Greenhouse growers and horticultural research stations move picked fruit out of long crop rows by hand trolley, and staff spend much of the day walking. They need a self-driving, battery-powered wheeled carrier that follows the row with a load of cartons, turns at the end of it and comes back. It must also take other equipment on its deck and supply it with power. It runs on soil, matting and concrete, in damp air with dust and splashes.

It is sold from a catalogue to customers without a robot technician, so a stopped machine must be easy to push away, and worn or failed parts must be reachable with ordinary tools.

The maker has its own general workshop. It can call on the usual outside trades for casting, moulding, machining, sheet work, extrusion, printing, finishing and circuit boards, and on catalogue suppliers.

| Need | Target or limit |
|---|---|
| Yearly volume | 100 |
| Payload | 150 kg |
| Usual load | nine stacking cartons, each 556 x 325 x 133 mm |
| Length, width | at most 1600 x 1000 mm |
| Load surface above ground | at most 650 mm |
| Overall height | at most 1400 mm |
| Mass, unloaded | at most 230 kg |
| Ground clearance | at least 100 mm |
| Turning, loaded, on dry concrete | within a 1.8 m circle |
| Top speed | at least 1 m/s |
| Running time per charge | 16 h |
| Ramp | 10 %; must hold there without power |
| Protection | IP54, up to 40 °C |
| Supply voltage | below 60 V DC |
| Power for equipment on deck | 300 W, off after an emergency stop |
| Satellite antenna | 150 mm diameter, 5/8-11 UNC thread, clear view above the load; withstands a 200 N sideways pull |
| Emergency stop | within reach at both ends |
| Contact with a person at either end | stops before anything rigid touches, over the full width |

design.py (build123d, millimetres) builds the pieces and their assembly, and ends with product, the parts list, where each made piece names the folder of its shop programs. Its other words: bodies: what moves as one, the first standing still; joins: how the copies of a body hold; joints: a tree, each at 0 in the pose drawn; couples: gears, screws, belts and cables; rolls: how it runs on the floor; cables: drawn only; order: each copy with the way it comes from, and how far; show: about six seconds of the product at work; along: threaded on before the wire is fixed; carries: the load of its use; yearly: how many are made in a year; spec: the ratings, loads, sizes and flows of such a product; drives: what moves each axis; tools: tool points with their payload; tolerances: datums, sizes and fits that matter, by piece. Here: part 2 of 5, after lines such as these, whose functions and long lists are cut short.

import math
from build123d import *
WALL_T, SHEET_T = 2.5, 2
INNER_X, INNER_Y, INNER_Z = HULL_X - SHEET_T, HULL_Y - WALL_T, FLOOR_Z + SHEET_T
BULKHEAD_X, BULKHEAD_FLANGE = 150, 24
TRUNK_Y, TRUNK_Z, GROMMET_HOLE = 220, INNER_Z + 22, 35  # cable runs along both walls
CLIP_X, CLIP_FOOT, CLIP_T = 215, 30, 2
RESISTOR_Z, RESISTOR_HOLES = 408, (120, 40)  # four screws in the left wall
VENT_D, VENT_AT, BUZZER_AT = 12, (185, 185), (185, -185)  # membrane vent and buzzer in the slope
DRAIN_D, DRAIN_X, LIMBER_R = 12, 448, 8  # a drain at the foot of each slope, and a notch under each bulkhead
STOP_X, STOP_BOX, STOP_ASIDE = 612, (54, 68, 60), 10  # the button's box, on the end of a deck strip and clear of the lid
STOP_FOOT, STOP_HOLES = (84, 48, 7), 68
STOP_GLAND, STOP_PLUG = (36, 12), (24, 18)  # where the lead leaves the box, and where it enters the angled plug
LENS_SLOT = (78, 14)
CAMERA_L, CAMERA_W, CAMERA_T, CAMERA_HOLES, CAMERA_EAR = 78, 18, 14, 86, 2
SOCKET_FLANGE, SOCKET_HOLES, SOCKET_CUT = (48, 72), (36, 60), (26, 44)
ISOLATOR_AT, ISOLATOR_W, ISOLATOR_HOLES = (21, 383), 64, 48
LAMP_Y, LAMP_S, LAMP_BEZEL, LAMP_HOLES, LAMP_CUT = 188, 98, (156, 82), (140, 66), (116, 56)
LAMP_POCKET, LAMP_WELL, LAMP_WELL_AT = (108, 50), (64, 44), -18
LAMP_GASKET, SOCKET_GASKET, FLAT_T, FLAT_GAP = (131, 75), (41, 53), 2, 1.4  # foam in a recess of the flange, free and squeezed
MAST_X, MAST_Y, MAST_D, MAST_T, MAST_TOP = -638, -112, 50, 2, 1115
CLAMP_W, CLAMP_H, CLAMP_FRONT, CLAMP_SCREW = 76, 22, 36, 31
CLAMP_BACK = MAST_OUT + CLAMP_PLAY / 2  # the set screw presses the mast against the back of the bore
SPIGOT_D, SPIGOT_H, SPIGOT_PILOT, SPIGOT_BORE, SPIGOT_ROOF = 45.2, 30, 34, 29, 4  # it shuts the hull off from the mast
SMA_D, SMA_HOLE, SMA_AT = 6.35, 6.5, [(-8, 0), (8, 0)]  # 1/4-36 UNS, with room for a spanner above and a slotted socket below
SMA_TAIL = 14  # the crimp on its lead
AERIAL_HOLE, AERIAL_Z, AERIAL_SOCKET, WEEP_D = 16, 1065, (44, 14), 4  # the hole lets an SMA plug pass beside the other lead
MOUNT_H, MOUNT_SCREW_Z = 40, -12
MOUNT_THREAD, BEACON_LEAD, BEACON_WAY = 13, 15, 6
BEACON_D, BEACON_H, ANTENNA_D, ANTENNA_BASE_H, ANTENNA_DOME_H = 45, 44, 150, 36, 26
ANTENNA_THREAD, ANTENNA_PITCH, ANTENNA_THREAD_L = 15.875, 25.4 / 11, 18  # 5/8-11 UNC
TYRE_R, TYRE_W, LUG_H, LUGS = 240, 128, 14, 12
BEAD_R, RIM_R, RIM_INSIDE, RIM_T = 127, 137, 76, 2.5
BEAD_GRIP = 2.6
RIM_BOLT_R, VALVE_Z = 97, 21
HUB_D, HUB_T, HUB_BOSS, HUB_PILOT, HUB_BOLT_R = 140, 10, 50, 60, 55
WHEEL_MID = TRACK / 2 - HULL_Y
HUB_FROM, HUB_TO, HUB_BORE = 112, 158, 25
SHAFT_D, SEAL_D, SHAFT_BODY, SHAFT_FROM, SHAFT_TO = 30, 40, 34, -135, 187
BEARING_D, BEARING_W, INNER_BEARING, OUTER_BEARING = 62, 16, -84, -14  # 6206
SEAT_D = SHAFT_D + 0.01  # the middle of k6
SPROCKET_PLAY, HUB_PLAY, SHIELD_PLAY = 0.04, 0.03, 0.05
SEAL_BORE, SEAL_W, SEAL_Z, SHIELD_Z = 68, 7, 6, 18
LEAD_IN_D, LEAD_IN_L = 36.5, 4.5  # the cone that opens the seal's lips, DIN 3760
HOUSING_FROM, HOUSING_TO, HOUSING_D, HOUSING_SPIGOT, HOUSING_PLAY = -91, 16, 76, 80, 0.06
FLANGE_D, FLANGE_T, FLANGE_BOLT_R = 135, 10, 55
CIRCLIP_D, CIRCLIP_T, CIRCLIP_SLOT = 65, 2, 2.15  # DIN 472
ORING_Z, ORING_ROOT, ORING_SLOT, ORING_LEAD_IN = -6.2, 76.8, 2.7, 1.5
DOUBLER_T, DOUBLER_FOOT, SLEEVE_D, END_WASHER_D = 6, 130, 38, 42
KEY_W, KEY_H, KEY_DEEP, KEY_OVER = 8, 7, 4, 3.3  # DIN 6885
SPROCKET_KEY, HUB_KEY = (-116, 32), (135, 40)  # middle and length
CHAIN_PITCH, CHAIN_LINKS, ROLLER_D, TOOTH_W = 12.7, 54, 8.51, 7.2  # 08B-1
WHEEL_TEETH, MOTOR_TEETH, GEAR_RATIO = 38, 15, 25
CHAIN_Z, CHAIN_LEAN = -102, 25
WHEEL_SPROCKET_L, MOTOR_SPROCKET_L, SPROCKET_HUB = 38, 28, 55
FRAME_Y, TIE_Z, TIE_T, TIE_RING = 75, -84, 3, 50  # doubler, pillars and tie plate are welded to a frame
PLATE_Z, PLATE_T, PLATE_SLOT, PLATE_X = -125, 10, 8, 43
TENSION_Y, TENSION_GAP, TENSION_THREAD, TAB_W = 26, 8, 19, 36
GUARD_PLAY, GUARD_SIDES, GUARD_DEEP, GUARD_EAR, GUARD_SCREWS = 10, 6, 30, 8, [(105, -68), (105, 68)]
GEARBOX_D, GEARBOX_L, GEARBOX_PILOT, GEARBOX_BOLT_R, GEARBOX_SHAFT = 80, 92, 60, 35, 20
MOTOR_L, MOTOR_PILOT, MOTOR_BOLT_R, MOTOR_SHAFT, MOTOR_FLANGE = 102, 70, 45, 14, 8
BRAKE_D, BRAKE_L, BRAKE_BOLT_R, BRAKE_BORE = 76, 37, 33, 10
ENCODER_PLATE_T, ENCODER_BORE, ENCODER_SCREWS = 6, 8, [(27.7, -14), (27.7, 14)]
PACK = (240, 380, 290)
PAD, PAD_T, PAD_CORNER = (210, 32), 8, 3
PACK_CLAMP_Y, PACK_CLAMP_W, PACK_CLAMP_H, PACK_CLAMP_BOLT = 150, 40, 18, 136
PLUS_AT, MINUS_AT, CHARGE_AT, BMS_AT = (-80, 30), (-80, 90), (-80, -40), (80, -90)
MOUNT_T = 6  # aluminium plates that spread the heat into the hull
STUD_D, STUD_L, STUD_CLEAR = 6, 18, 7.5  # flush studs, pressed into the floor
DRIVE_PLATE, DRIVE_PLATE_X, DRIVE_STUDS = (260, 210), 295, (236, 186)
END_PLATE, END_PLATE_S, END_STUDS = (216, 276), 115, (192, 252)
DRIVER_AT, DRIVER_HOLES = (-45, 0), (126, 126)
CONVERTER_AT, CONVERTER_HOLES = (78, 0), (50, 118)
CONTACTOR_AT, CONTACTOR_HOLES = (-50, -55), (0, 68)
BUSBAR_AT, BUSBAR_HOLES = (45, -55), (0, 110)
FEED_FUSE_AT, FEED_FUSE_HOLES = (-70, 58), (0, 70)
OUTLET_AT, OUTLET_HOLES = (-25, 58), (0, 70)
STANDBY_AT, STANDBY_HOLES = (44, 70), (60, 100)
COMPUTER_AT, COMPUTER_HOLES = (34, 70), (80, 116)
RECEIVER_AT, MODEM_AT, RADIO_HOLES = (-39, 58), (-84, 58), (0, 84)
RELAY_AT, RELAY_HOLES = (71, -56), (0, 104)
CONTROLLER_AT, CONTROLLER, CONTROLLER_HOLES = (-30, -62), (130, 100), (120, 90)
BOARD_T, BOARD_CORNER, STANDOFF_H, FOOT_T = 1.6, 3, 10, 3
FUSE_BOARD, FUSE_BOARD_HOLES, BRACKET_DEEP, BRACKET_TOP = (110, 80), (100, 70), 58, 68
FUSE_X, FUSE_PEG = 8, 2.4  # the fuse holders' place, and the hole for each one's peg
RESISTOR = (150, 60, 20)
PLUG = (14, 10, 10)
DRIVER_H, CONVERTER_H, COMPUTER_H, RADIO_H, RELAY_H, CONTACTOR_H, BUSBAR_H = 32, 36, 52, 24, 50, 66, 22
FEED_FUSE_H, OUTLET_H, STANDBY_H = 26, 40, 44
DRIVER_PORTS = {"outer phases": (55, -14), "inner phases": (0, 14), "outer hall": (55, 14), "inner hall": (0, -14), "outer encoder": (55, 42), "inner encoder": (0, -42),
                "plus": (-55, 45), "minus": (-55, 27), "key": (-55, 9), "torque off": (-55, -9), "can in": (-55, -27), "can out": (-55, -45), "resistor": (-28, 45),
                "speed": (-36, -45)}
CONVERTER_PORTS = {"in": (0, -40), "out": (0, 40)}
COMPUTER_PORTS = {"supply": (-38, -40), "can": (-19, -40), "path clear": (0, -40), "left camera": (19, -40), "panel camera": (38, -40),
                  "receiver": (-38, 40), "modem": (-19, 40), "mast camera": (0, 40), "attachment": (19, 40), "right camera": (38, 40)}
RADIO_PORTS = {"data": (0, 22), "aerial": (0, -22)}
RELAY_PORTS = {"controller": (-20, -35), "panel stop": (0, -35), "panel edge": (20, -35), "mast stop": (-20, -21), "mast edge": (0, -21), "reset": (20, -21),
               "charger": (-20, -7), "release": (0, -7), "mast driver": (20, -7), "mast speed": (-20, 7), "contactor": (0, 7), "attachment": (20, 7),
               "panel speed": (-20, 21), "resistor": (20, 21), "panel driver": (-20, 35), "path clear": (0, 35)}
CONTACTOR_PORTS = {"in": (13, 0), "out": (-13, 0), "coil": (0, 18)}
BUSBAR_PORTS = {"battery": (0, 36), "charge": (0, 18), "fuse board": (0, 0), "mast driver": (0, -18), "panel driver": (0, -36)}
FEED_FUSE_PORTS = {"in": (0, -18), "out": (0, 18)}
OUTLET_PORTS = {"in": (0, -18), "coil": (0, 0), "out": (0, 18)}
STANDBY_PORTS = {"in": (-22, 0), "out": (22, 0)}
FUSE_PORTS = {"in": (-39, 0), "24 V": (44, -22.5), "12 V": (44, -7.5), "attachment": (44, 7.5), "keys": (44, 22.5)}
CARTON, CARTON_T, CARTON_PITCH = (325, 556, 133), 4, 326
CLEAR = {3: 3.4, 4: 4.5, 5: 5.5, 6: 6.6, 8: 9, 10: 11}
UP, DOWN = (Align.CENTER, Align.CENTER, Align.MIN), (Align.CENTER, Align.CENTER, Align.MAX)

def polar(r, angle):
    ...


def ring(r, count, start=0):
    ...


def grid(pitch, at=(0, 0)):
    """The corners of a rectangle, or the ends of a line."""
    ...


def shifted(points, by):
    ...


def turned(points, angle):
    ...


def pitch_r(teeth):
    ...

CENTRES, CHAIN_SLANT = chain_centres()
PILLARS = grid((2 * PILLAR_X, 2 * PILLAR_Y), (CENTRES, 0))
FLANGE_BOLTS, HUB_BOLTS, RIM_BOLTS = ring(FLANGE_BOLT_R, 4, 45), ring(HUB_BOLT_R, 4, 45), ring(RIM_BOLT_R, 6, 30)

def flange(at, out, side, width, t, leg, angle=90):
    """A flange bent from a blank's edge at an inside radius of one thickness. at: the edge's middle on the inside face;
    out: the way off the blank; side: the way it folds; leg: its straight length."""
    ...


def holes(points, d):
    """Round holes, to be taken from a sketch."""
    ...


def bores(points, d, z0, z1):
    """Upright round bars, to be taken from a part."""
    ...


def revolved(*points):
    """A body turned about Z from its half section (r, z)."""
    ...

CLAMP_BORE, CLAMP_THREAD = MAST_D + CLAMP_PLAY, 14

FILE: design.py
def make_mast_clamp():
    """x points to the recess's wall."""
    with BuildPart() as clamp:
        with BuildSketch():
            with Locations(((CLAMP_BACK - CLAMP_FRONT) / 2, 0)):
                RectangleRounded(CLAMP_BACK + CLAMP_FRONT, CLAMP_W, 2)
            Circle(CLAMP_BORE / 2, mode=Mode.SUBTRACT)
        extrude(amount=CLAMP_H / 2, both=True)
        with Locations(Location((0, 0, 0), (0, -90, 0))):
            Cylinder(3, CLAMP_FRONT, align=UP, mode=Mode.SUBTRACT)  # M6 set screw
        with Locations(*[Location((CLAMP_BACK, side * CLAMP_SCREW, 0), (0, -90, 0)) for side in (-1, 1)]):
            Cylinder(3, CLAMP_THREAD, align=UP, mode=Mode.SUBTRACT)  # M6
            Cylinder(2.5, CLAMP_THREAD + 3, align=UP, mode=Mode.SUBTRACT)
    return clamp.part


MOUNT_TOP, MOUNT_PLUG = MOUNT_H + BEACON_H + ANTENNA_THREAD_L - 3, 24


def make_antenna_mount():
    """Plugs the mast; the beacon sits on its shoulder, and the antenna screws down on the beacon."""
    r, p, s = MAST_D / 2, SPIGOT_D / 2, ANTENNA_THREAD / 2
    with BuildPart() as mount:
        add(revolved((0, -MOUNT_PLUG), (p - 1, -MOUNT_PLUG), (p, 1 - MOUNT_PLUG), (p, 0), (r, 0), (r, MOUNT_H - 10), (BEACON_D / 2 - 2, MOUNT_H),
                     (s, MOUNT_H), (s, MOUNT_TOP - 1.5), (s - 1.5, MOUNT_TOP), (0, MOUNT_TOP)))
        with Locations(*[Location((0, side * p, MOUNT_SCREW_Z), (side * 90, 0, 0)) for side in (-1, 1)]):
            Cylinder(2.5, MOUNT_THREAD, align=UP, mode=Mode.SUBTRACT)  # M5
            Cylinder(2.1, MOUNT_THREAD + 3, align=UP, mode=Mode.SUBTRACT)
        add(bores([(BEACON_LEAD, 0)], BEACON_WAY, -MOUNT_PLUG, MOUNT_H), mode=Mode.SUBTRACT)  # for the beacon's lead
    return mount.part


def make_beacon_base():
    with BuildPart() as base:
        add(revolved((8.3, 0), (BEACON_D / 2 - 2, 0), (BEACON_D / 2 - 2, 8), (11, 8), (11, BEACON_H), (8.3, BEACON_H)))
    return base.part


def make_beacon_lens():
    r, top = BEACON_D / 2, BEACON_H - 0.5  # the antenna bears on the base's sleeve alone
    with BuildPart() as lens:
        add(revolved((r - 4, 8), (r, 8), (r, top - 2), (r - 2, top), (11, top), (11, top - 3), (r - 4, top - 3)))
    return lens.part


def make_antenna_base():
    r = ANTENNA_D / 2
    with BuildPart() as base:
        add(revolved((ANTENNA_THREAD / 2, 0), (22, 0), (24, 6), (38, ANTENNA_BASE_H - 9), (r - 10, ANTENNA_BASE_H - 3), (r - 6, ANTENNA_BASE_H), (0, ANTENNA_BASE_H),
                     (0, ANTENNA_THREAD_L), (ANTENNA_THREAD / 2, ANTENNA_THREAD_L)))
        add(bores(shifted(SMA_AT, (0, AERIAL_SOCKET[0])), 9, AERIAL_SOCKET[1], ANTENNA_BASE_H - 2))  # its two sockets, plugged once it is screwed down
    return base.part


def make_aerial_socket():
    """z = 0 lies under the spigot's roof, on the flange that holds its O-ring; its lead is crimped on, so nothing is coupled inside the spigot."""
    r = SMA_D / 2
    with BuildPart() as socket:
        add(revolved((0, -SMA_TAIL), (2.2, -SMA_TAIL), (2.2, -6), (r, -6), (r, 14), (0, 14)))
        add(hexagon(8, -3, 0))
    return socket.part


def make_aerial_nut():
    with BuildPart() as nut:
        add(hexagon(8, 0, 2.4))
        Cylinder(SMA_D / 2, 2.4, align=UP, mode=Mode.SUBTRACT)
    return nut.part


def make_antenna_dome():
    r = ANTENNA_D / 2
    with BuildPart() as dome:
        with BuildSketch(Plane.XZ):
            with BuildLine():
                Polyline((0, ANTENNA_DOME_H), (0, 0), (r - 3, 0))
                ThreePointArc((r - 3, 0), (r, 4), (r - 3, 9))
                ThreePointArc((r - 3, 9), (r / 2, ANTENNA_DOME_H - 4.4), (0, ANTENNA_DOME_H))
            make_face()
        revolve(axis=Axis.Z)
    return dome.part


# ---------------------------------------------------------------- wheel; z = 0 is its middle


def tyre_body(crown, shoulder, bulge, bead):
    """The tyre's section turned about Z. crown: its radius; shoulder and bulge: (r, z); bead: the points from the side wall down to the rim."""
    with BuildPart() as body:
        with BuildSketch(Plane.XZ):
            with BuildLine():
                for side in (-1, 1):
                    ThreePointArc(*[(r, side * z) for r, z in (shoulder, bulge, bead[0])])
                    Polyline(*[(r, side * z) for r, z in bead])
                ThreePointArc(shoulder, (crown, 0), (shoulder[0], -shoulder[1]))
                Line(bead[-1], (bead[-1][0], -bead[-1][1]))
            make_face()
        revolve(axis=Axis.Z)
    return body.part


def make_tyre():
    half, seat, base = TYRE_W / 2, RIM_INSIDE / 2, TYRE_R - LUG_H
    with BuildPart() as lug:
        with BuildSketch(Plane.XZ):  # the tread's outline
            with BuildLine():
                ThreePointArc((TYRE_R - 9, 5 - half), (TYRE_R, 0), (TYRE_R - 9, half - 5))
                Polyline((TYRE_R - 9, half - 5), (TYRE_R - 17, half), (base - 26, half), (base - 34, half - 12), (base - 34, 5 - half), (TYRE_R - 9, 5 - half))
            make_face()
        revolve(axis=Axis.Z)
        with BuildSketch(Plane.YZ.offset(base - 50)):  # a curved bar from the crown to the side wall
            with BuildLine():
                ThreePointArc((-46, 2), (-10, 30), (6, half + 2))
                Line((6, half + 2), (44, half + 2))
                ThreePointArc((44, half + 2), (18, 18), (-30, -14))
                Line((-30, -14), (-46, 2))
            make_face()
        extrude(amount=LUG_H + 60, mode=Mode.INTERSECT)
    with BuildPart() as tyre:
        add(tyre_body(base, (base - 12, half - 14), (base - 46, half - 3), [(RIM_R + 2, seat + 6), (RIM_R - 3, seat), (BEAD_R - BEAD_GRIP, seat)]))
        with PolarLocations(0, LUGS, 360 / LUGS / 8):
            add(lug.part)
        with PolarLocations(0, LUGS, 360 / LUGS * 5 / 8):
            add(lug.part.mirror(Plane.XY))
        add(tyre_body(base - 8, (base - 19, half - 21), (base - 46, half - 10), [(RIM_R + 4, seat - 3), (RIM_R - 3, seat - 9), (BEAD_R - BEAD_GRIP - 1, seat - 9)]), mode=Mode.SUBTRACT)
    return tyre.part


def make_rim_half():
    seat, t, well = RIM_INSIDE / 2, RIM_T, RIM_BOLT_R + 12
    with BuildPart() as rim:
        with BuildSketch(Plane.XZ) as section:
            Polygon((HUB_PILOT / 2 + 0.2, 0), (well + 1, 0), (BEAD_R, 11), (BEAD_R, seat), (RIM_R - 3, seat), (RIM_R, seat + 4), (RIM_R, seat + 9), (RIM_R - t, seat + 9), (RIM_R - t, seat + 5),
                    (RIM_R - 4.5, seat + t), (BEAD_R - t, seat + t), (BEAD_R - t, 12.3), (well, t), (HUB_PILOT / 2 + 0.2, t), align=None)
            fillet([section.vertices().sort_by_distance(p + (0,))[0] for p in ((BEAD_R - t, seat + t), (BEAD_R - t, 12.3), (well, t))], 5)
        revolve(axis=Axis.Z)
        add(bores(RIM_BOLTS, CLEAR[8], 0, t), mode=Mode.SUBTRACT)
        add(bores(HUB_BOLTS, CLEAR[10], 0, t), mode=Mode.SUBTRACT)
        with Locations(Location((BEAD_R, 0, VALVE_Z), (0, 90, 0))):
            Cylinder(4.5, 4 * t, mode=Mode.SUBTRACT)
    return rim.part


def make_valve():
    with BuildPart() as valve:
        add(revolved((0, -2), (6.5, -2), (6.5, -0.2), (4.55, -0.2), (4.55, 6), (3.2, 16), (3.2, 22), (4.5, 22), (4.5, 32), (0, 32)))
    return valve.part


HUB_SEAT = WHEEL_MID + RIM_T


def make_hub():
    b, p, s, r = HUB_BORE / 2, HUB_PILOT / 2, HUB_BOSS / 2, HUB_D / 2
    with BuildPart() as hub:
        add(revolved((b + 0.8, HUB_FROM), (p - 1, HUB_FROM), (p, HUB_FROM + 1), (p, HUB_SEAT), (r, HUB_SEAT), (r, HUB_SEAT + HUB_T - 1), (r - 1, HUB_SEAT + HUB_T), (s + 4, HUB_SEAT + HUB_T),
                     (s, HUB_SEAT + HUB_T + 4), (s, HUB_TO - 1), (s - 1, HUB_TO), (b, HUB_TO), (b, HUB_FROM + 0.8)))
        add(bores(HUB_BOLTS, CLEAR[10], HUB_SEAT, HUB_SEAT + HUB_T), mode=Mode.SUBTRACT)
        with Locations(((b + KEY_OVER) / 2, 0, HUB_FROM)):
            Box(b + KEY_OVER, KEY_W, HUB_TO - HUB_FROM, align=UP, mode=Mode.SUBTRACT)
    return hub.part


# ---------------------------------------------------------------- the load


def make_carton():
    x, y, h = CARTON
    with BuildPart() as carton:
        Box(x, y, h, align=UP)
        with Locations((0, 0, CARTON_T)):
            Box(x - 2 * CARTON_T, y - 6 * CARTON_T, h, align=UP, mode=Mode.SUBTRACT)
        with Locations((0, 0.03 * y, h)):
            Box(x, 0.48 * y, 60, mode=Mode.SUBTRACT)  # the long sides are cut down for air
        with BuildSketch(Plane.XZ):
            with Locations((0.02 * x, 17)):
                RectangleRounded(68, 22, 8)  # hand holes
        extrude(amount=y, both=True, mode=Mode.SUBTRACT)
        for side in (-1, 1):
            with BuildSketch(Plane.XZ.offset(side * (y / 2 - 1.5 * CARTON_T))):
                with Locations((-0.27 * x, h + 7)):
                    Trapezoid(90, 14, 65)  # stacking tabs
            extrude(amount=CARTON_T / 2, both=True)
            with Locations((-0.27 * x, side * (y / 2 - 1.5 * CARTON_T), 0)):
                Box(92, CARTON_T + 1, 15, align=UP, mode=Mode.SUBTRACT)
    return carton.part


def make_tomatoes():
    x, y, h = CARTON[0] - 2 * CARTON_T - 4, CARTON[1] - 6 * CARTON_T - 4, CARTON[2] - CARTON_T - 24
    with BuildPart() as fruit:
        Box(x, y, h, align=UP)
        with Locations(*[(44 * i + 9 * (-1) ** j, 41 * j + 2 * (-1) ** i, h + (i * i + 3 * j) % 5 - 1) for i in range(-3, 4) for j in range(-6, 7)]):
            Sphere(17)
    return fruit.part


# ---------------------------------------------------------------- axle, in the axle's coordinates


SHOULDER = OUTER_BEARING + BEARING_W
SHIELD_L, SHIELD_D, SHIELD_BOSS, SHIELD_SCREW_Z = 12, 86, 46, 8
THREAD_FROM, SHAFT_TAP = HUB_TO - 1.5, 26
CIRCLIP_SLOTS = (INNER_BEARING - CIRCLIP_SLOT, INNER_BEARING + BEARING_W)


def shaft_profile(stock=0):
    """From the inner end to the nut's thread; stock: what the lathe leaves on the seats that are ground."""
    seat, land, body, hub, slip = SEAT_D / 2 + stock, SEAL_D / 2 + stock, (SHAFT_BODY - SHIELD_PLAY) / 2, (HUB_BORE - HUB_PLAY) / 2, (SHAFT_D - SPROCKET_PLAY) / 2
    return [(slip - 1, SHAFT_FROM), (slip, SHAFT_FROM + 1), (slip, INNER_BEARING - 2), (seat, INNER_BEARING - 1), (seat, INNER_BEARING + BEARING_W + 1), (slip - 0.2, INNER_BEARING + BEARING_W + 3),
            (slip - 0.2, OUTER_BEARING - 3), (seat, OUTER_BEARING - 1), (seat, SHOULDER), (SEAL_D / 2 - 0.5, SHOULDER), (land, SHOULDER + 0.5 + stock),
            (land, SHIELD_Z - LEAD_IN_L * (2 * land - LEAD_IN_D) / (SEAL_D - LEAD_IN_D)), (LEAD_IN_D / 2, SHIELD_Z),
            (body, SHIELD_Z), (body, SHIELD_Z + SHIELD_L), (body - 0.5, SHIELD_Z + SHIELD_L + 2), (body - 0.5, HUB_FROM), (hub + 0.6, HUB_FROM), (hub, HUB_FROM + 0.6),
            (hub, THREAD_FROM - 0.8), (hub - 0.8, THREAD_FROM), (10, THREAD_FROM), (10, SHAFT_TO - 1.5), (8.5, SHAFT_TO)]


def key_plane(d, middle):
    """The floor of a keyway at +x on a shaft."""
    return Plane((d / 2 - KEY_DEEP, 0, middle), x_dir=(0, 0, 1), z_dir=(1, 0, 0))


def make_wheel_shaft():
    with BuildPart() as shaft:
        add(revolved((0, SHAFT_FROM), *shaft_profile(), (0, SHAFT_TO)))  # the nut's thread is M20 x 1.5
        add(bores([(0, 0)], 10, SHAFT_FROM, SHAFT_FROM + SHAFT_TAP), mode=Mode.SUBTRACT)  # M10
        add(bores([(0, 0)], 8.5, SHAFT_FROM, SHAFT_FROM + SHAFT_TAP + 5), mode=Mode.SUBTRACT)
        for d, (middle, length) in ((SHAFT_D, SPROCKET_KEY), (HUB_BORE, HUB_KEY)):
            with BuildSketch(key_plane(d, middle)):
                SlotOverall(length, KEY_W)
            extrude(amount=KEY_H, mode=Mode.SUBTRACT)
    return shaft.part


def housing_outside():
    """From the inner end to the nose."""
    body, spigot, rim, nose = (HOUSING_D - HOUSING_PLAY) / 2, (HOUSING_SPIGOT - HOUSING_PLAY) / 2, FLANGE_D / 2, HOUSING_SPIGOT / 2 - 1
    return [(body - 1, HOUSING_FROM), (body, HOUSING_FROM + 1), (body, -16), (spigot, -11), (spigot, 0), (rim - 0.5, 0), (rim, 0.5), (rim, FLANGE_T - 1), (rim - 1, FLANGE_T),
            (nose, FLANGE_T), (nose, HOUSING_TO - 1), (nose - 1, HOUSING_TO)]


def make_bearing_housing():
    bore, seal = BEARING_D / 2, SEAL_BORE / 2
    with BuildPart() as housing:
        add(revolved((bore, HOUSING_FROM + 1), (bore + 0.6, HOUSING_FROM), *housing_outside(), (seal + 0.6, HOUSING_TO), (seal, HOUSING_TO - 2), (seal, SEAL_Z), (bore + 0.6, SEAL_Z), (bore, SEAL_Z - 1)))
        for z in CIRCLIP_SLOTS:
            add(bores([(0, 0)], CIRCLIP_D, z, z + CIRCLIP_SLOT), mode=Mode.SUBTRACT)
        with BuildSketch(Plane.XY.offset(ORING_Z)):
            Circle(HOUSING_SPIGOT / 2 + 1)
            Circle(ORING_ROOT / 2, mode=Mode.SUBTRACT)
        extrude(amount=ORING_SLOT / 2, both=True, mode=Mode.SUBTRACT)
        add(bores(FLANGE_BOLTS, CLEAR[10], 0, FLANGE_T), mode=Mode.SUBTRACT)
    return housing.part


SLEEVE_BORE = SHAFT_D + 0.4
BEARING_SPACER_L = OUTER_BEARING - INNER_BEARING - BEARING_W
SPROCKET_SPACER_L = INNER_BEARING - CHAIN_Z - TOOTH_W / 2


def sleeve(length):
    r, b = SLEEVE_D / 2, SLEEVE_BORE / 2
    with BuildPart() as part:
        add(revolved((b, 0), (r - 0.5, 0), (r, 0.5), (r, length - 0.5), (r - 0.5, length), (b, length)))
    return part.part


def make_bearing_spacer():
    return sleeve(BEARING_SPACER_L)


def make_sprocket_spacer():
    return sleeve(SPROCKET_SPACER_L)


def make_end_washer():
    with BuildPart() as washer:
        with BuildSketch():
            Circle(END_WASHER_D / 2)
            Circle(CLEAR[10] / 2, mode=Mode.SUBTRACT)
        extrude(amount=DOUBLER_T)
    return washer.part


SHIELD_SKIRT, SHIELD_LIP = 7, 2.5


def make_mud_shield():
    b, s, r = SHAFT_BODY / 2, SHIELD_BOSS / 2, SHIELD_D / 2
    with BuildPart() as shield:
        add(revolved((b, 0.5), (b + 0.5, 0), (r - SHIELD_LIP, 0), (r - SHIELD_LIP, -SHIELD_SKIRT), (r, -SHIELD_SKIRT), (r, 2), (r - 1, 3), (s + 1, 3), (s, 4), (s, SHIELD_L), (b, SHIELD_L)))
        with Locations(Location((0, 0, SHIELD_SCREW_Z), (0, 90, 0))):
            Cylinder(2, s + 1, align=UP, mode=Mode.SUBTRACT)  # M4 set screw
    return shield.part


def make_bearing_inner_ring():
    with BuildPart() as race:
        half = [(SHAFT_D / 2, 0.7), (SHAFT_D / 2 + 0.7, 0), (20.1, 0), (20.1, 4), (25, 4)]  # with balls and cage
        add(revolved(*half, *[(r, BEARING_W - z) for r, z in half[::-1]]))
    return race.part


def make_bearing_outer_ring():
    with BuildPart() as race:
        half = [(BEARING_D / 2, 0.5), (BEARING_D / 2 - 0.5, 0), (26, 0), (26, 0.4), (20.2, 0.4), (20.2, 3.97), (25.03, 3.97)]  # with its seals
        add(revolved(*half, *[(r, BEARING_W - z) for r, z in half[::-1]]))
    return race.part


def make_circlip():
    with BuildPart() as clip:
        with BuildSketch():
            Circle(CIRCLIP_D / 2)
            with Locations((0, -1.1)):
                Circle(CIRCLIP_D / 2 - 4.4, mode=Mode.SUBTRACT)
            with Locations((0, -CIRCLIP_D / 2 + 4.4)):
                Rectangle(18, 5.8)  # lugs
                Rectangle(8, 12, mode=Mode.SUBTRACT)
                with GridLocations(13, 0, 2, 1):
                    Circle(1.25, mode=Mode.SUBTRACT)
        extrude(amount=CIRCLIP_T)
    return clip.part


def make_shaft_seal():
    """As fitted."""
    r, o = SEAL_D / 2, SEAL_BORE / 2
    with BuildPart() as seal:
        add(revolved((o - 0.8, 0), (o, 0.7), (o, 6.3), (o - 0.8, SEAL_W), (o - 3, SEAL_W), (o - 3, 2), (r + 2.1, 2), (r + 2.5, 6.6), (r + 1.6, 6.6), (r, 5), (r + 1.4, 1.6), (r, 0.7), (r, 0.3), (r + 1.5, 0)))
    return seal.part


def make_o_ring():
    with BuildPart() as o_ring:
        Torus(39, 1)
    return o_ring.part


def make_key(length):
    with BuildPart() as key:
        with BuildSketch():
            SlotOverall(length, KEY_W)
        extrude(amount=KEY_H)
    return key.part


# ---------------------------------------------------------------- chain stage


def make_sprocket(teeth, bore, hub, length, key, over, set_screw=0):
    """ISO 606 teeth, with a gap at +x; the hub points along +z."""
    seat, flank, p = 0.505 * ROLLER_D, 0.12 * ROLLER_D * (teeth + 2), pitch_r(teeth)
    tips, t = p + 0.2 * CHAIN_PITCH, math.radians(70 - 45 / teeth)
    end, centre = Vector(p - seat * math.cos(t), seat * math.sin(t)), Vector(p - (seat + flank) * math.cos(t), (seat + flank) * math.sin(t))
    tip = centre + (end - centre).rotate(Axis.Z, math.degrees(0.42 * CHAIN_PITCH / flank))
    with BuildPart() as sprocket:
        half, root = TOOTH_W / 2, tips - CHAIN_PITCH / 2
        add(revolved((bore / 2, -half), (root, -half), (tips, 1.6 - half), (tips, half - 1.6), (root, half), (hub / 2, half), (hub / 2, length - half), (bore / 2, length - half)))
        with BuildSketch(mode=Mode.PRIVATE) as gap:
            with BuildLine():
                ThreePointArc(end, (p - seat, 0), (end.X, -end.Y))
                RadiusArc(end, tip, -flank)
                RadiusArc((end.X, -end.Y), (tip.X, -tip.Y), flank)
                Polyline(tip, (tips + 2, tip.Y), (tips + 2, -tip.Y), (tip.X, -tip.Y))
            make_face()
        with BuildSketch():
            with PolarLocations(0, teeth):
                add(gap.sketch)
        extrude(amount=half, both=True, mode=Mode.SUBTRACT)
        with Locations(((bore / 2 + over) / 2, 0, 0)):
            Box(bore / 2 + over, key, 2 * length, mode=Mode.SUBTRACT)
        if set_screw:
            with Locations(Location((0, 0, length / 2), (0, 90, 0))):
                Cylinder(set_screw / 2, hub, align=UP, mode=Mode.SUBTRACT)
    return sprocket.part


def make_wheel_sprocket():
    return make_sprocket(WHEEL_TEETH, SHAFT_D, SPROCKET_HUB, WHEEL_SPROCKET_L, KEY_W, KEY_OVER)


def make_motor_sprocket():
    return make_sprocket(MOTOR_TEETH, GEARBOX_SHAFT, 45, MOTOR_SPROCKET_L, 6, 2.8, 6)


CHAIN_RUN = CENTRES * math.cos(math.radians(CHAIN_SLANT)) / CHAIN_PITCH  # in pitches
MOTOR_GAP = 90 - CHAIN_SLANT - (math.ceil(CHAIN_RUN) - CHAIN_RUN) * 360 / MOTOR_TEETH  # where the first roller lies on the small sprocket


def chain_links():
    """The middle of each link; the pins step clockwise from the top of the wheel's sprocket."""
    big, small, wrap = pitch_r(WHEEL_TEETH), pitch_r(MOTOR_TEETH), MOTOR_TEETH * (0.5 - CHAIN_SLANT / 180)
    pins = []
    for s in range(CHAIN_LINKS):
        if s < CHAIN_RUN:
            pins.append(Vector(s * CHAIN_PITCH, big).rotate(Axis.Z, -CHAIN_SLANT))
        elif s < CHAIN_RUN + wrap:
            pins.append(Vector(CENTRES, 0) + Vector(0, small).rotate(Axis.Z, -CHAIN_SLANT - (s - CHAIN_RUN) * 360 / MOTOR_TEETH))
        elif s < 2 * CHAIN_RUN + wrap:
            pins.append(Vector((2 * CHAIN_RUN + wrap - s) * CHAIN_PITCH, -big).rotate(Axis.Z, CHAIN_SLANT))
        else:
            pins.append(Vector(0, -big).rotate(Axis.Z, CHAIN_SLANT - (s - 2 * CHAIN_RUN - wrap) * 360 / WHEEL_TEETH))
    return [Location((p + q) / 2, (0, 0, math.degrees(math.atan2(q.Y - p.Y, q.X - p.X)))) for p, q in zip(pins, pins[1:] + pins[:1])]


def chain_link(inside, outside, pin, pin_l):
    with BuildPart() as link:
        for side in (-1, 1):
            with BuildSketch(Plane.XY.offset(side * inside / 2)):
                SlotCenterToCenter(CHAIN_PITCH, 11.8)
            extrude(amount=side * (outside - inside) / 2)
        with GridLocations(CHAIN_PITCH, 0, 2, 1):
            Cylinder(pin / 2, pin_l)
    return link.part


def make_chain():
    inner, outer, places = chain_link(7.75, 11.3, ROLLER_D, 7.75), chain_link(11.5, 14.5, 4.45, 17), chain_links()
    with BuildPart() as chain:
        for link, every_other in ((inner, places[::2]), (outer, places[1::2])):
            with Locations(*every_other):
                add(link)
    return chain.part


def make_chain_guard():
    """A pan that keeps cables off the chain and its dust off the electronics; its rim reaches up to the tie plate, and the motor plate covers the rest."""
    r, first, (ear_x, ear_y) = pitch_r(WHEEL_TEETH) + GUARD_PLAY - SHEET_T, 90 - CHAIN_SLANT, GUARD_SCREWS[1]
    step, knee = (360 - 2 * first) / (GUARD_SIDES - 1), ear_x - 2 * GUARD_EAR
    run = (r - knee * math.cos(math.radians(first))) / math.sin(math.radians(first))
    rim = [(knee, run), *[polar(r / math.cos(math.radians(step / 2)), first + step * (k + 0.5)) for k in range(GUARD_SIDES - 1)], (knee, -run)]
    with BuildPart() as guard:
        with BuildSketch():
            Polygon(*rim, (ear_x, -run), (ear_x, run), align=None)
            with Locations((ear_x, 0)):
                RectangleRounded(2 * GUARD_EAR, 2 * (ear_y + GUARD_EAR), 4)
            Circle(SPROCKET_HUB / 2 + 2.5, mode=Mode.SUBTRACT)
            add(holes(GUARD_SCREWS, CLEAR[4] + 0.3), mode=Mode.SUBTRACT)
        extrude(amount=SHEET_T)
        for p, q in zip(map(Vector, rim), map(Vector, rim[1:])):
            add(flange((p + q) / 2 + (0, 0, SHEET_T), (q - p).normalized().rotate(Axis.Z, -90), (0, 0, 1), (q - p).length - SHEET_T, SHEET_T, GUARD_DEEP - SHEET_T - 1))
    return guard.part


# ---------------------------------------------------------------- gear motor; z = 0 is the gearbox's face


GEARBOX_BOLTS, MOTOR_BOLTS, BRAKE_BOLTS = ring(GEARBOX_BOLT_R, 4, 45), ring(MOTOR_BOLT_R, 4, 45), ring(BRAKE_BOLT_R, 3, 60)
PLATE_REGISTER, REGISTER_DEEP, PLATE_HOLE, COUNTERSINK = GEARBOX_PILOT + 0.05, 3.5, 46, 13.6
MOTOR_PORTS = {"phases": Vector(-GEARBOX_D / 2 - PLUG[2], 0, -42), "hall": Vector(-GEARBOX_D / 2 - PLUG[2], 0, -68)}
BRAKE_PORT, ENCODER_PORT = Vector(BRAKE_D / 2 + 6, 0, 24), Vector(40, 0, 5)


def make_motor_plate():
    with BuildPart() as plate:
        with BuildSketch():
            RectangleRounded(2 * PLATE_X, 2 * FRAME_Y, 12)
            Circle(PLATE_HOLE / 2, mode=Mode.SUBTRACT)
            with Locations(*shifted(PILLARS, (-CENTRES, 0))):
                SlotCenterToCenter(PLATE_SLOT, CLEAR[8], mode=Mode.SUBTRACT)  # tensions the chain
        extrude(amount=PLATE_T)
        Cylinder(PLATE_REGISTER / 2, REGISTER_DEEP, align=UP, mode=Mode.SUBTRACT)
        with Locations(*[(x, y, PLATE_T) for x, y in turned(GEARBOX_BOLTS, 45)]):
            CounterSinkHole(CLEAR[6] / 2, COUNTERSINK / 2, counter_sink_angle=90)
        with Locations(Location((PLATE_X, TENSION_Y, PLATE_T / 2), (0, -90, 0))):
            Cylinder(2.5, TENSION_THREAD, align=UP, mode=Mode.SUBTRACT)  # M5 for the tension screw
            Cylinder(2.1, TENSION_THREAD + 3, align=UP, mode=Mode.SUBTRACT)
    return plate.part


def motor_outline():
    with BuildSketch() as outline:
        Rectangle(GEARBOX_D, GEARBOX_D)
        Circle(52, mode=Mode.INTERSECT)
    return outline.sketch


def make_gearbox_case():
    r, pilot, rings = GEARBOX_D / 2, GEARBOX_PILOT / 2, GEARBOX_L - 22
    with BuildPart() as case:
        add(revolved((0, 3), (pilot - 0.5, 3), (pilot, 2.5), (pilot, 0), (r + 2, 0), (r + 2, -26), (r - 0.5, -26), (r - 0.5, -rings), (0, -rings)))
        with BuildSketch(Plane.XY.offset(-rings)):
            add(motor_outline())
        extrude(amount=rings - GEARBOX_L)
        add(revolved((0, 3), (12.55, 3), (12.55, -26), (32, -26), (32, -66), (15.05, -66), (15.05, 3.5 - GEARBOX_L), (MOTOR_PILOT / 2 + 0.03, 3.5 - GEARBOX_L), (MOTOR_PILOT / 2 + 0.03, -GEARBOX_L), (0, -GEARBOX_L)),
            mode=Mode.SUBTRACT)  # front bearings, ring gears, input bearing
        add(bores(turned(GEARBOX_BOLTS, 45), 6, -15, 0), mode=Mode.SUBTRACT)
        add(bores(MOTOR_BOLTS, 5, -GEARBOX_L, 15 - GEARBOX_L), mode=Mode.SUBTRACT)
    return case.part


def make_gearbox_output():
    """The output shaft with the second carrier and its planets, whose teeth aren't drawn."""
    r = GEARBOX_SHAFT / 2
    with BuildPart() as output:
        add(revolved((0, 42), (r - 1, 42), (r, 41), (r, 3), (12.5, 3), (12.5, -26.1), (29, -26.1), (29, -33), (0, -33)))
        add(bores(ring(19, 3), 23, -46, -33))
        with Locations((r, 0, 26)):
            Box(5, 6, 28)  # its key
    return output.part


def make_gearbox_carrier():
    """The first carrier with its planets and the second sun."""
    with BuildPart() as carrier:
        add(revolved((0, -33.1), (7.4, -33.1), (7.4, -46.1), (29, -46.1), (29, -52), (0, -52)))
        add(bores(ring(19, 3), 24, -62, -52))
    return carrier.part


def make_gearbox_input():
    with BuildPart() as sun:
        add(revolved((0, -52.1), (6.9, -52.1), (6.9, -62.1), (18, -62.1), (18, -65.9), (15, -65.9), (15, -88), (MOTOR_SHAFT / 2, -88), (MOTOR_SHAFT / 2, -67), (0, -67)))
        with Locations((MOTOR_SHAFT / 2, 0, -88)):
            Box(4.6, 5, 21, align=UP, mode=Mode.SUBTRACT)
    return sun.part


def make_motor_stator():
    with BuildPart() as stator:
        with BuildSketch():
            add(motor_outline())
        extrude(amount=-MOTOR_L)
        Cylinder(MOTOR_PILOT / 2, 3, align=UP)
        with BuildSketch(Plane.XY.offset(-MOTOR_FLANGE)):
            with PolarLocations(MOTOR_BOLT_R + 5, 4, 45):
                SlotOverall(22, 12)  # channels for the flange's screws
        extrude(amount=-MOTOR_L, mode=Mode.SUBTRACT)
        add(bores(MOTOR_BOLTS, CLEAR[5], -MOTOR_FLANGE, 0), mode=Mode.SUBTRACT)
        add(revolved((0, 3), (7.55, 3), (7.55, -14), (22, -14), (22, 12 - MOTOR_L), (7.55, 12 - MOTOR_L), (7.55, -MOTOR_L), (0, -MOTOR_L)), mode=Mode.SUBTRACT)
        add(bores(turned(BRAKE_BOLTS, 180), 4, -MOTOR_L, 13 - MOTOR_L), mode=Mode.SUBTRACT)
        with Locations(*[Location(at, (0, 90, 0)) for at in MOTOR_PORTS.values()]):
            Cylinder(8, PLUG[2] + 1, align=UP)
    return stator.part


def make_motor_rotor():
    r, tail, step = MOTOR_SHAFT / 2, BRAKE_BORE / 2, -MOTOR_L - BRAKE_L - ENCODER_PLATE_T
    with BuildPart() as rotor:
        add(revolved((0, 24), (r - 0.5, 24), (r, 23.5), (r, 3), (7.5, 3), (7.5, -14.1), (21.5, -14.1), (21.5, 12.1 - MOTOR_L), (7.5, 12.1 - MOTOR_L), (7.5, 1 - MOTOR_L), (tail, 1 - MOTOR_L), (tail, step),
                     (ENCODER_BORE / 2, step), (ENCODER_BORE / 2, step - 18), (0, step - 18)))
        with Locations((r, 0, 14)):
            Box(4, 5, 16)  # its keys
        with Locations((-tail, 0, -MOTOR_L - 12)):
            Box(2.4, 3, 12)
    return rotor.part


def make_brake_body():
    """z = 0 lies on the motor's tail."""
    r = BRAKE_D / 2
    with BuildPart() as body:
        add(revolved((9.5, 0), (r, 0), (r, 5), (9.5, 5)))  # flange
        add(revolved((9.5, 14.65), (r, 14.65), (r, BRAKE_L - 0.8), (r - 0.8, BRAKE_L), (9.5, BRAKE_L)))  # coil
        add(bores(BRAKE_BOLTS, 7, 4, 15))
        add(bores(BRAKE_BOLTS, 4.3, 0, BRAKE_L), mode=Mode.SUBTRACT)
        with Locations(Location(BRAKE_PORT, (0, -90, 0))):
            Cylinder(4, 8, align=UP)
    return body.part


def make_brake_armature():
    with BuildPart() as armature:
        add(revolved((9.5, 10.5), (BRAKE_D / 2 + 0.5, 10.5), (BRAKE_D / 2 + 0.5, 14.5), (9.5, 14.5)))
        add(bores(BRAKE_BOLTS, 7.2, 10, 15), mode=Mode.SUBTRACT)
    return armature.part


def make_brake_disc():
    with BuildPart() as disc:
        add(revolved((BRAKE_BORE / 2, 5.2), (26, 5.2), (26, 10.3), (9, 10.3), (9, 19), (BRAKE_BORE / 2, 19)))  # as released
        with Locations((BRAKE_BORE / 2, 0, 5)):
            Box(2.8, 3, 14, align=UP, mode=Mode.SUBTRACT)
    return disc.part


def make_encoder_plate():
    with BuildPart() as plate:
        with BuildSketch():
            Circle(BRAKE_D / 2 + 3)
            Circle(12, mode=Mode.SUBTRACT)
            add(holes(BRAKE_BOLTS, CLEAR[4]), mode=Mode.SUBTRACT)
            add(holes(ENCODER_SCREWS, 3), mode=Mode.SUBTRACT)  # M3
        extrude(amount=ENCODER_PLATE_T)
    return plate.part


def make_encoder_reader():
    with BuildPart() as reader:
        with BuildSketch():
            with Locations((23.2, 0)):
                RectangleRounded(25, 35, 1.5)
        extrude(amount=10)
        add(bores(ENCODER_SCREWS, CLEAR[3], 0, 10), mode=Mode.SUBTRACT)
        add(bores(ENCODER_SCREWS, 5.8, 7.5, 10), mode=Mode.SUBTRACT)
        with Locations(Location(ENCODER_PORT, (0, -90, 0))):
            Cylinder(3.5, 5, align=UP)
    return reader.part


def make_encoder_ring():
    with BuildPart() as magnet:
        add(revolved((ENCODER_BORE / 2, 0), (10.2, 0), (10.2, 10), (7.5, 10), (7.5, 18), (ENCODER_BORE / 2, 18)))
        with Locations(Location((0, 0, 14), (0, -90, 0))):
            Cylinder(1.5, 10, align=UP, mode=Mode.SUBTRACT)
    return magnet.part


# ---------------------------------------------------------------- battery and electronics


TERMINAL_H, FUSE_H, FUSE_REACH, LUG_T = 8, 20, 34, 4
BOOT_WALL, BOOT_REACH = 2, 44
TERMINALS = [PLUS_AT, MINUS_AT, CHARGE_AT]


def make_battery():
    x, y, h = PACK
    with BuildPart() as pack:
        with BuildSketch():
            RectangleRounded(x, y, 10)
        extrude(amount=h)
        with BuildSketch(Plane.XY.offset(h - 30)):  # the seam of its lid
            Rectangle(x + 2, y + 2)
            RectangleRounded(x - 3, y - 3, 8.5, mode=Mode.SUBTRACT)
        extrude(amount=2, mode=Mode.SUBTRACT)
        with Locations(*[(0, side * 85, h) for side in (-1, 1)]):
            Box(100, 34, 24, align=DOWN, mode=Mode.SUBTRACT)  # grips
        with Locations(*[(0, side * 85, h - 3) for side in (-1, 1)]):
            Box(102, 10, 6, align=DOWN)
        add(bores(TERMINALS, 24, h, h + TERMINAL_H))
        add(bores(TERMINALS, 8, h + TERMINAL_H - 15, h + TERMINAL_H), mode=Mode.SUBTRACT)
        add(bores([BMS_AT], 20, h, h + PLUG[2]))
    return pack.part


def make_terminal_fuse():
    with BuildPart() as fuse:
        with BuildSketch():
            with Locations((-FUSE_REACH / 2, 0)):
                RectangleRounded(FUSE_REACH + 24, 24, 4)
            Circle(4.25, mode=Mode.SUBTRACT)
        extrude(amount=FUSE_H)
    return fuse.part


def make_cable_lug():
    with BuildPart() as lug:
        with BuildSketch():
            with Locations((-12, 0)):
                SlotOverall(42, 18)
            Circle(4.25, mode=Mode.SUBTRACT)
        extrude(amount=LUG_T)
        with Locations(Location((-16, 0, 6), (0, -90, 0))):
            Cylinder(5.5, 20, align=UP)
    return lug.part

def terminal_cap(seat, wide, high):
    """A soft boot that grips the bolt's head; z = 0 lies under that head, seat above the terminal. Its snout covers what leads off toward -x, so wide and high."""
    low, grip, head = -seat - TERMINAL_H, 7.2, FLANGED[8][1] + 0.4
    with BuildPart() as cap:
        for wall, mode in ((BOOT_WALL, Mode.ADD), (0, Mode.SUBTRACT)):
            add(revolved((0, low), (15.5 + wall, low), (15.5 + wall, 2 + wall), (grip + 2 * wall, 3.5 + wall), (grip + wall, head + wall), (0, head + wall)), mode=mode)
            with Locations((-BOOT_REACH, 0, low)):
                Box(BOOT_REACH - 9 + 2 * wall, wide + 0.4 + 2 * wall, high + 0.4 + wall - low, align=(Align.MIN, Align.CENTER, Align.MIN), mode=mode)
    return cap.part


def make_fuse_cap():
    return terminal_cap(FUSE_H, 24, 0)


def make_lug_cap():
    return terminal_cap(LUG_T, 18, 7.5)


def make_battery_clamp():
    half = PACK_CLAMP_W / 2 - 2 * SHEET_T
    with BuildPart() as clamp:
        with BuildSketch():
            Rectangle(2 * BULKHEAD_X, 2 * half)
            add(holes(grid((2 * PACK_CLAMP_BOLT, 0)), CLEAR[6] + 1), mode=Mode.SUBTRACT)
        extrude(amount=SHEET_T)
        for side in (-1, 1):
            add(flange((0, side * half, SHEET_T), (0, side, 0), (0, 0, 1), 2 * BULKHEAD_X, SHEET_T, PACK_CLAMP_H - 2 * SHEET_T))
    return clamp.part


def make_battery_pad():
    with BuildPart() as pad:
        with BuildSketch():
            RectangleRounded(*PAD, PAD_CORNER)
        extrude(amount=PAD_T)
    return pad.part


DRIVE_TAPS = {4: grid(DRIVER_HOLES, DRIVER_AT) + grid(CONVERTER_HOLES, CONVERTER_AT)}
SWITCHGEAR = grid(CONTACTOR_HOLES, CONTACTOR_AT) + grid(BUSBAR_HOLES, BUSBAR_AT) + grid(FEED_FUSE_HOLES, FEED_FUSE_AT) + grid(OUTLET_HOLES, OUTLET_AT)
POWER_TAPS = {4: SWITCHGEAR + grid(STANDBY_HOLES, STANDBY_AT)}
CONTROL_TAPS = {4: grid(COMPUTER_HOLES, COMPUTER_AT) + grid(RADIO_HOLES, RECEIVER_AT) + grid(RADIO_HOLES, MODEM_AT) + grid(RELAY_HOLES, RELAY_AT), 3: grid(CONTROLLER_HOLES, CONTROLLER_AT)}


def mounting_plate(size, studs, taps):
    with BuildPart() as plate:
        with BuildSketch():
            RectangleRounded(*size, 8)
            add(holes(grid(studs), STUD_CLEAR), mode=Mode.SUBTRACT)
            for d, points in taps.items():
                add(holes(points, d), mode=Mode.SUBTRACT)
        extrude(amount=MOUNT_T)
    return plate.part


def make_drive_plate():
    return mounting_plate(DRIVE_PLATE, DRIVE_STUDS, DRIVE_TAPS)


def make_power_plate():
    return mounting_plate(END_PLATE, END_STUDS, POWER_TAPS)


def make_control_plate():
    return mounting_plate(END_PLATE, END_STUDS, CONTROL_TAPS)


def bare_board(size, pitch):
    with BuildPart() as board:
        with BuildSketch():
            RectangleRounded(*size, BOARD_CORNER)
            add(holes(grid(pitch), 3.2), mode=Mode.SUBTRACT)
        extrude(amount=BOARD_T)
    return board.part


def make_fuse_board():
    with BuildPart() as board:
        add(bare_board(FUSE_BOARD, FUSE_BOARD_HOLES))
        add(bores([(FUSE_X, y) for name, (_, y) in FUSE_PORTS.items() if name != "in"], FUSE_PEG, 0, BOARD_T), mode=Mode.SUBTRACT)
    return board.part


def make_controller_board():
    return bare_board(CONTROLLER, CONTROLLER_HOLES)


def cased_unit(width, pitch, height, ports, fins=0):
    """A bought unit: a foot with screw holes, a case between them, and its plugs on top."""
    with BuildPart() as unit:
        with BuildSketch():
            RectangleRounded(width, pitch[1] + 14, 3)
            add(holes(grid(pitch), CLEAR[4]), mode=Mode.SUBTRACT)
        extrude(amount=FOOT_T)
        with BuildSketch():
            RectangleRounded(width - 2, pitch[1] - 16, 4)
        extrude(amount=height)
        if fins:
            with Locations((0, 0, height)):
                with GridLocations(0, 8, 1, fins):
                    Box(width, 5, 12, align=DOWN, mode=Mode.SUBTRACT)
        with Locations(*[(x, y, height) for x, y in ports.values()]):
            Box(*PLUG, align=UP)
    return unit.part


def make_motor_driver():
    return cased_unit(140, DRIVER_HOLES, DRIVER_H, DRIVER_PORTS)


def make_converter():
    return cased_unit(70, CONVERTER_HOLES, CONVERTER_H, CONVERTER_PORTS, 7)


def make_computer():
    return cased_unit(100, COMPUTER_HOLES, COMPUTER_H, COMPUTER_PORTS, 8)


def make_radio_unit():
    return cased_unit(44, RADIO_HOLES, RADIO_H, RADIO_PORTS)


def make_safety_relay():
    return cased_unit(64, RELAY_HOLES, RELAY_H, RELAY_PORTS)


def make_busbar():
    return cased_unit(30, BUSBAR_HOLES, BUSBAR_H, BUSBAR_PORTS)


def make_feed_fuse():
    return cased_unit(30, FEED_FUSE_HOLES, FEED_FUSE_H, FEED_FUSE_PORTS)


def make_attachment_contactor():
    return cased_unit(40, OUTLET_HOLES, OUTLET_H, OUTLET_PORTS)


def make_standby_battery():
    return cased_unit(80, STANDBY_HOLES, STANDBY_H, STANDBY_PORTS)


def make_braking_resistor():
    """z = 0 lies on the wall that takes its heat."""
    x, y, h = RESISTOR
    with BuildPart() as resistor:
        Box(x, y, h, align=UP)
        with Locations((0, 0, h)):
            with GridLocations(0, 8, 1, 7):
                Box(x, 4, 4, align=DOWN, mode=Mode.SUBTRACT)
        add(bores(grid(RESISTOR_HOLES), 4, 0, 10), mode=Mode.SUBTRACT)
        with Locations(*[Location((end * x / 2, 0, h / 2), (0, end * 90, 0)) for end in (-1, 1)]):
            Cylinder(6, PLUG[2], align=UP)  # the plugs of its winding and of its thermal switch
    return resistor.part


def make_contactor():
    with BuildPart() as contactor:
        with BuildSketch():
            SlotOverall(CONTACTOR_HOLES[1] + 16, 24, rotation=90)
            add(holes(grid(CONTACTOR_HOLES), CLEAR[4]), mode=Mode.SUBTRACT)
        extrude(amount=FOOT_T)
        Cylinder(26, CONTACTOR_H, align=UP)
        with BuildSketch(Plane.XY.offset(CONTACTOR_H)):
            with Locations(*CONTACTOR_PORTS.values()):
                RegularPolygon(6.5, 6)
        extrude(amount=PLUG[2])
    return contactor.part


CLIP_Z = TRUNK_Z - INNER_Z - 1


def make_cable_clip():
    """Its stud stands at the origin, its loop toward +y."""
    with BuildPart() as clip:
        with BuildSketch(Plane.YZ):
            with Locations((CLIP_FOOT, CLIP_Z)):
                Circle(CLIP_Z - 1.5)
                Circle(CLIP_Z - 4.5, mode=Mode.SUBTRACT)
            with Locations((CLIP_FOOT / 2 - 3, CLIP_T / 2)):
                Rectangle(CLIP_FOOT + 12, CLIP_T)
        extrude(amount=8, both=True)
        add(bores([(0, 0)], CLEAR[6], 0, CLIP_T), mode=Mode.SUBTRACT)
    return clip.part


def make_grommet():
    r = GROMMET_HOLE / 2
    with BuildPart() as grommet:
        add(revolved((14, 2.2), (r + 2.5, 2.2), (r + 3.5, 0), (r, 0), (r, -SHEET_T), (r + 3.5, -SHEET_T), (r + 2.5, -SHEET_T - 2.2), (14, -SHEET_T - 2.2)))
    return grommet.part


def make_drain():
    """z = 0 lies on the floor; its lips open under a few millimetres of water."""
    r = DRAIN_D / 2
    with BuildPart() as drain:
        add(revolved((3, 1), (r + 1, 1), (r + 2, 0), (r, 0), (r, -SHEET_T), (r + 3, -SHEET_T), (r + 2, -SHEET_T - 2), (4.2, -SHEET_T - 2), (1.5, -9), (0.3, -9), (3, -SHEET_T - 2)))
    return drain.part


# ---------------------------------------------------------------- bought fittings; z = 0 is the panel's face


STOP_DEEP, ISOLATOR_DEEP, BUTTON_DEEP, SOCKET_DEEP, LAMP_DEEP = 47, 50, 36, 26, 26


def make_stop_box():
    """z = 0 lies on the deck strip; x points off the machine's end, y to its side."""
    (x, y, high), (foot_x, foot_y, foot) = STOP_BOX, STOP_FOOT
    with BuildPart() as box:
        with BuildSketch():
            RectangleRounded(foot_x, foot_y, 3)
            add(holes(grid((STOP_HOLES, 0)), CLEAR[6]), mode=Mode.SUBTRACT)
        extrude(amount=foot)
        with BuildSketch():
            with Locations((0, STOP_ASIDE)):
                RectangleRounded(x, y, 4)
        extrude(amount=high)
        add(bores([(0, STOP_GLAND[0])], 12, -STOP_GLAND[1], 1))  # gland, beside the rail
    return box.part


def make_stop_body():
    """z = 0 lies on the box."""
    with BuildPart() as body:
        add(revolved((0, 0), (21, 0), (21, 3), (19, 6), (15, 11), (0, 11)))
    return body.part


def make_stop_head():
    with BuildPart() as head:
        add(revolved((0, 11), (9, 11), (9, 17), (20, 17), (20, 34), (0, 34)))
        fillet(head.edges().group_by(Axis.Z)[-1], 9)
    return head.part


def make_stop_socket():
    """With the angled plug of the lead from the button's box."""
    with BuildPart() as socket:
        add(revolved((0, -2), (8, -2), (8, -6), (7, -6), (7, -13), (11, -13), (11, 0), (14, 0), (14, 4), (9, 4), (9, 26), (0, 26)))  # the terminals catch behind its shoulder
        with Locations(Location((0, 0, STOP_PLUG[1]), (0, 90, 0))):
            Cylinder(6, STOP_PLUG[0], align=UP)
    return socket.part


def make_stop_terminals():
    with BuildPart() as terminals:
        with Locations((0, 0, -13)):
            Box(29, 29, 6, align=DOWN)
        with Locations((0, 0, -19)):
            Box(30, 38, STOP_DEEP - 19, align=DOWN)
        add(revolved((5.4, -14), (6.9, -14), (6.9, -6), (7.8, -6), (7.8, -5.5), (6.6, -3), (5.4, -3)))  # barbed, and slit into four fingers
        with Locations((0, 0, -13)):
            Box(20, 3, 12, align=UP, mode=Mode.SUBTRACT)
            Box(3, 20, 12, align=UP, mode=Mode.SUBTRACT)
    return terminals.part


def make_panel_nut(d):
    with BuildPart() as nut:
        with BuildSketch(Plane.XY.offset(-SHEET_T)):
            RegularPolygon(d / 2 + 4, 6)
            Circle(d / 2, mode=Mode.SUBTRACT)
        extrude(amount=-5)
    return nut.part


def make_reset_button():
    with BuildPart() as button:
        with BuildSketch():
            RectangleRounded(28, 28, 2)
        extrude(amount=5)
        with BuildSketch(Plane.XY.offset(5)):
            RectangleRounded(18, 18, 1.5)
        extrude(amount=2)
        add(bores([(-11, 11), (11, -11)], 4, 5, 6))  # the screws of its bezel
        Cylinder(11, BUTTON_DEEP, align=DOWN)
    return button.part


def make_release_switch():
    with BuildPart() as switch:
        add(revolved((0, -BUTTON_DEEP), (11, -BUTTON_DEEP), (11, 0), (13, 0), (13, 3), (11, 5), (0, 5)))
        with Locations((0, 0, 5)):
            Box(2, 8, 4, align=DOWN, mode=Mode.SUBTRACT)  # for the key
    return switch.part


def make_buzzer():
    with BuildPart() as buzzer:
        add(revolved((0, -BUTTON_DEEP), (11, -BUTTON_DEEP), (11, 0), (13, 0), (13, 4), (11, 6), (3, 6), (3, 3), (0, 3)))
    return buzzer.part


def make_vent():
    with BuildPart() as vent:
        add(revolved((3, -10), (VENT_D / 2, -10), (VENT_D / 2, 0), (9, 0), (9, 5), (7, 7), (0, 7), (0, 4), (3, 4)))
    return vent.part


ISOLATOR_SCREWS = grid((ISOLATOR_HOLES, ISOLATOR_HOLES))


def make_isolator_plate():
    with BuildPart() as plate:
        with BuildSketch():
            RectangleRounded(ISOLATOR_W, ISOLATOR_W, 3)
            Circle(5, mode=Mode.SUBTRACT)
            add(holes(ISOLATOR_SCREWS, 4.3), mode=Mode.SUBTRACT)
        extrude(amount=6)
        add(bores(ISOLATOR_SCREWS, 8.2, 2, 6), mode=Mode.SUBTRACT)
    return plate.part


def make_isolator_knob():
    with BuildPart() as knob:
        add(revolved((0, -8), (4, -8), (4, 6), (23, 6), (22, 13), (0, 13)))
        with BuildSketch(Plane.XY.offset(13)):
            SlotOverall(43, 11)
        extrude(amount=17, taper=3)
    return knob.part


def make_isolator_body():
    with BuildPart() as body:
        with BuildSketch(Plane.XY.offset(-SHEET_T)):
            RectangleRounded(ISOLATOR_W - 6, ISOLATOR_W - 6, 4)
        extrude(amount=SHEET_T - ISOLATOR_DEEP)
        add(bores([(0, 0)], 8, -9, 0), mode=Mode.SUBTRACT)
        add(bores(ISOLATOR_SCREWS, 4, -14, 0), mode=Mode.SUBTRACT)
    return body.part


def socket_base():
    with BuildPart() as base:
        with BuildSketch():
            RectangleRounded(*SOCKET_FLANGE, 4)
            add(holes(grid(SOCKET_HOLES), CLEAR[4] + 0.3), mode=Mode.SUBTRACT)
        extrude(amount=4)
        with BuildSketch():
            RectangleRounded(SOCKET_GASKET[0] + 0.6, SOCKET_GASKET[1] + 0.6, 4)
        extrude(amount=FLAT_GAP, mode=Mode.SUBTRACT)
        with BuildSketch(Plane.XY.offset(FLAT_GAP)):
            RectangleRounded(*SOCKET_CUT, 3)
        extrude(amount=-SOCKET_DEEP - FLAT_GAP)
    return base.part


def make_charge_socket():
    with BuildPart() as socket:
        add(socket_base())
        add(bores([(0, 0)], 44, 4, 26))  # barrel
        with BuildSketch(Plane.XY.offset(26)) as lid:  # sprung lid, which tapers to its hinge
            Polygon((-11, -24), (11, -24), (24, -16), (24, 6), (11, 30), (-11, 30), (-24, 6), (-24, -16), align=None)
            fillet(lid.vertices(), 4)
        extrude(amount=10)
        with Locations(Location((0, 28, 24), (-90, 0, 0))):
            Cylinder(11.5, 24, align=UP)  # the spring's housing
    return socket.part


def make_attachment_socket():
    with BuildPart() as socket:
        add(socket_base())
        with BuildSketch(Plane.XY.offset(4)):
            RectangleRounded(42, 48, 4)
        extrude(amount=14)
    return socket.part


def make_attachment_hood():
    with BuildPart() as hood:
        with BuildSketch(Plane.XY.offset(18)):
            Polygon((-25, -12), (-14, -44), (14, -44), (25, -12), (25, 32), (-25, 32), align=None)
        extrude(amount=30)
        fillet(hood.edges().filter_by(Axis.Z), 4)
        with Locations(Location((0, -44, 33), (90, 0, 0))):
            Cylinder(11, 26, align=UP)  # a blind gland
    return hood.part


def make_data_socket():
    with BuildPart() as socket:
        add(socket_base())
        with BuildSketch(Plane.XY.offset(4)):
            RectangleRounded(38, 46, 4)
        extrude(amount=10)
        add(bores([(0, 0)], 15, 14, 24))
        add(bores(grid((26, 36)), 6, 14, 17))  # the latch's pegs, and its bar
        with Locations((0, -11.5, 14)):
            Box(36, 3, 3, align=UP)
    return socket.part


def make_lamp():
    with BuildPart() as lamp:
        with BuildSketch():
            RectangleRounded(*LAMP_BEZEL, 6)
            add(holes(grid(LAMP_HOLES), CLEAR[4] + 0.3), mode=Mode.SUBTRACT)
        extrude(amount=5)
        with BuildSketch():
            RectangleRounded(LAMP_GASKET[0] + 0.6, LAMP_GASKET[1] + 0.6, 4)
        extrude(amount=FLAT_GAP, mode=Mode.SUBTRACT)
        with BuildSketch(Plane.XY.offset(FLAT_GAP)):
            RectangleRounded(*LAMP_CUT, 4)
        extrude(amount=-LAMP_DEEP - FLAT_GAP)
        with BuildSketch(Plane.XY.offset(5)):
            RectangleRounded(*LAMP_POCKET, 3)
        extrude(amount=-3, mode=Mode.SUBTRACT)
        with BuildSketch(Plane.XY.offset(2)):
            with Locations((LAMP_WELL_AT, 0)):
                RectangleRounded(*LAMP_WELL, 5)
        extrude(amount=-13, taper=15, mode=Mode.SUBTRACT)
    return lamp.part


def make_lamp_lens():
    with BuildPart() as lens:
        with BuildSketch(Plane.XY.offset(-11)):
            with Locations((LAMP_WELL_AT, 0)):
                RectangleRounded(LAMP_WELL[0] - 8, LAMP_WELL[1] - 8, 3)
        extrude(amount=3)
    return lens.part


def make_camera():
    with BuildPart() as camera:
        Box(CAMERA_L, CAMERA_W, CAMERA_T, align=DOWN)
        with BuildSketch(Plane.XY.offset(-CAMERA_T)):
            RectangleRounded(CAMERA_HOLES + 8, 9, 1)
            add(holes(grid((CAMERA_HOLES, 0)), 3.2), mode=Mode.SUBTRACT)
        extrude(amount=CAMERA_EAR)
        with BuildSketch():
            SlotOverall(LENS_SLOT[0] - 1, LENS_SLOT[1] - 1)  # its face
        extrude(amount=1)
        add(bores([(-28, 0), (-8, 0), (22, 0)], 8, 0.5, 1), mode=Mode.SUBTRACT)
    return camera.part


# ---------------------------------------------------------------- standard fasteners


FLANGED = {6: (10, 6.6, 14.2), 8: (13, 8.1, 18), 10: (15, 9.2, 22.3)}  # across flats, head's height, flange
BUTTON_HEAD = {4: (7.6, 2.2), 5: (9.5, 2.75), 6: (10.5, 3.3), 8: (14, 4.4), 10: (17.5, 5.5)}
CAP_HEAD = {3: 5.5, 4: 7, 5: 8.5, 6: 10}
BLIND_NUT, BLIND_SHANK, BLIND_THREAD, BLIND_L = {4: (7.95, 5.2), 5: (8.75, 6)}, 1.4, 7.6, 11.2  # collar and barrel; lengths from the shank's end
SLOT_NUT = {8: (13.5, 6.4, 7.8, 1.2), 10: (15, 9, 9.7, 1.8)}  # by slot: width, thickness, and the rib's width and height
STANDOFF_THREAD = 8
SEALING_NUT = {8: (13, 7.5, 17), 10: (17, 9, 21)}  # across flats, height, collar


def hexagon(flats, z0, z1):
    with BuildPart() as bar:
        with BuildSketch(Plane.XY.offset(z0)):
            RegularPolygon(flats / 2, 6, major_radius=False)
        extrude(amount=z1 - z0)
    return bar.part


def shank(d, length):
    return [(0, -length), (0.4 * d, -length), (d / 2, 0.1 * d - length)]
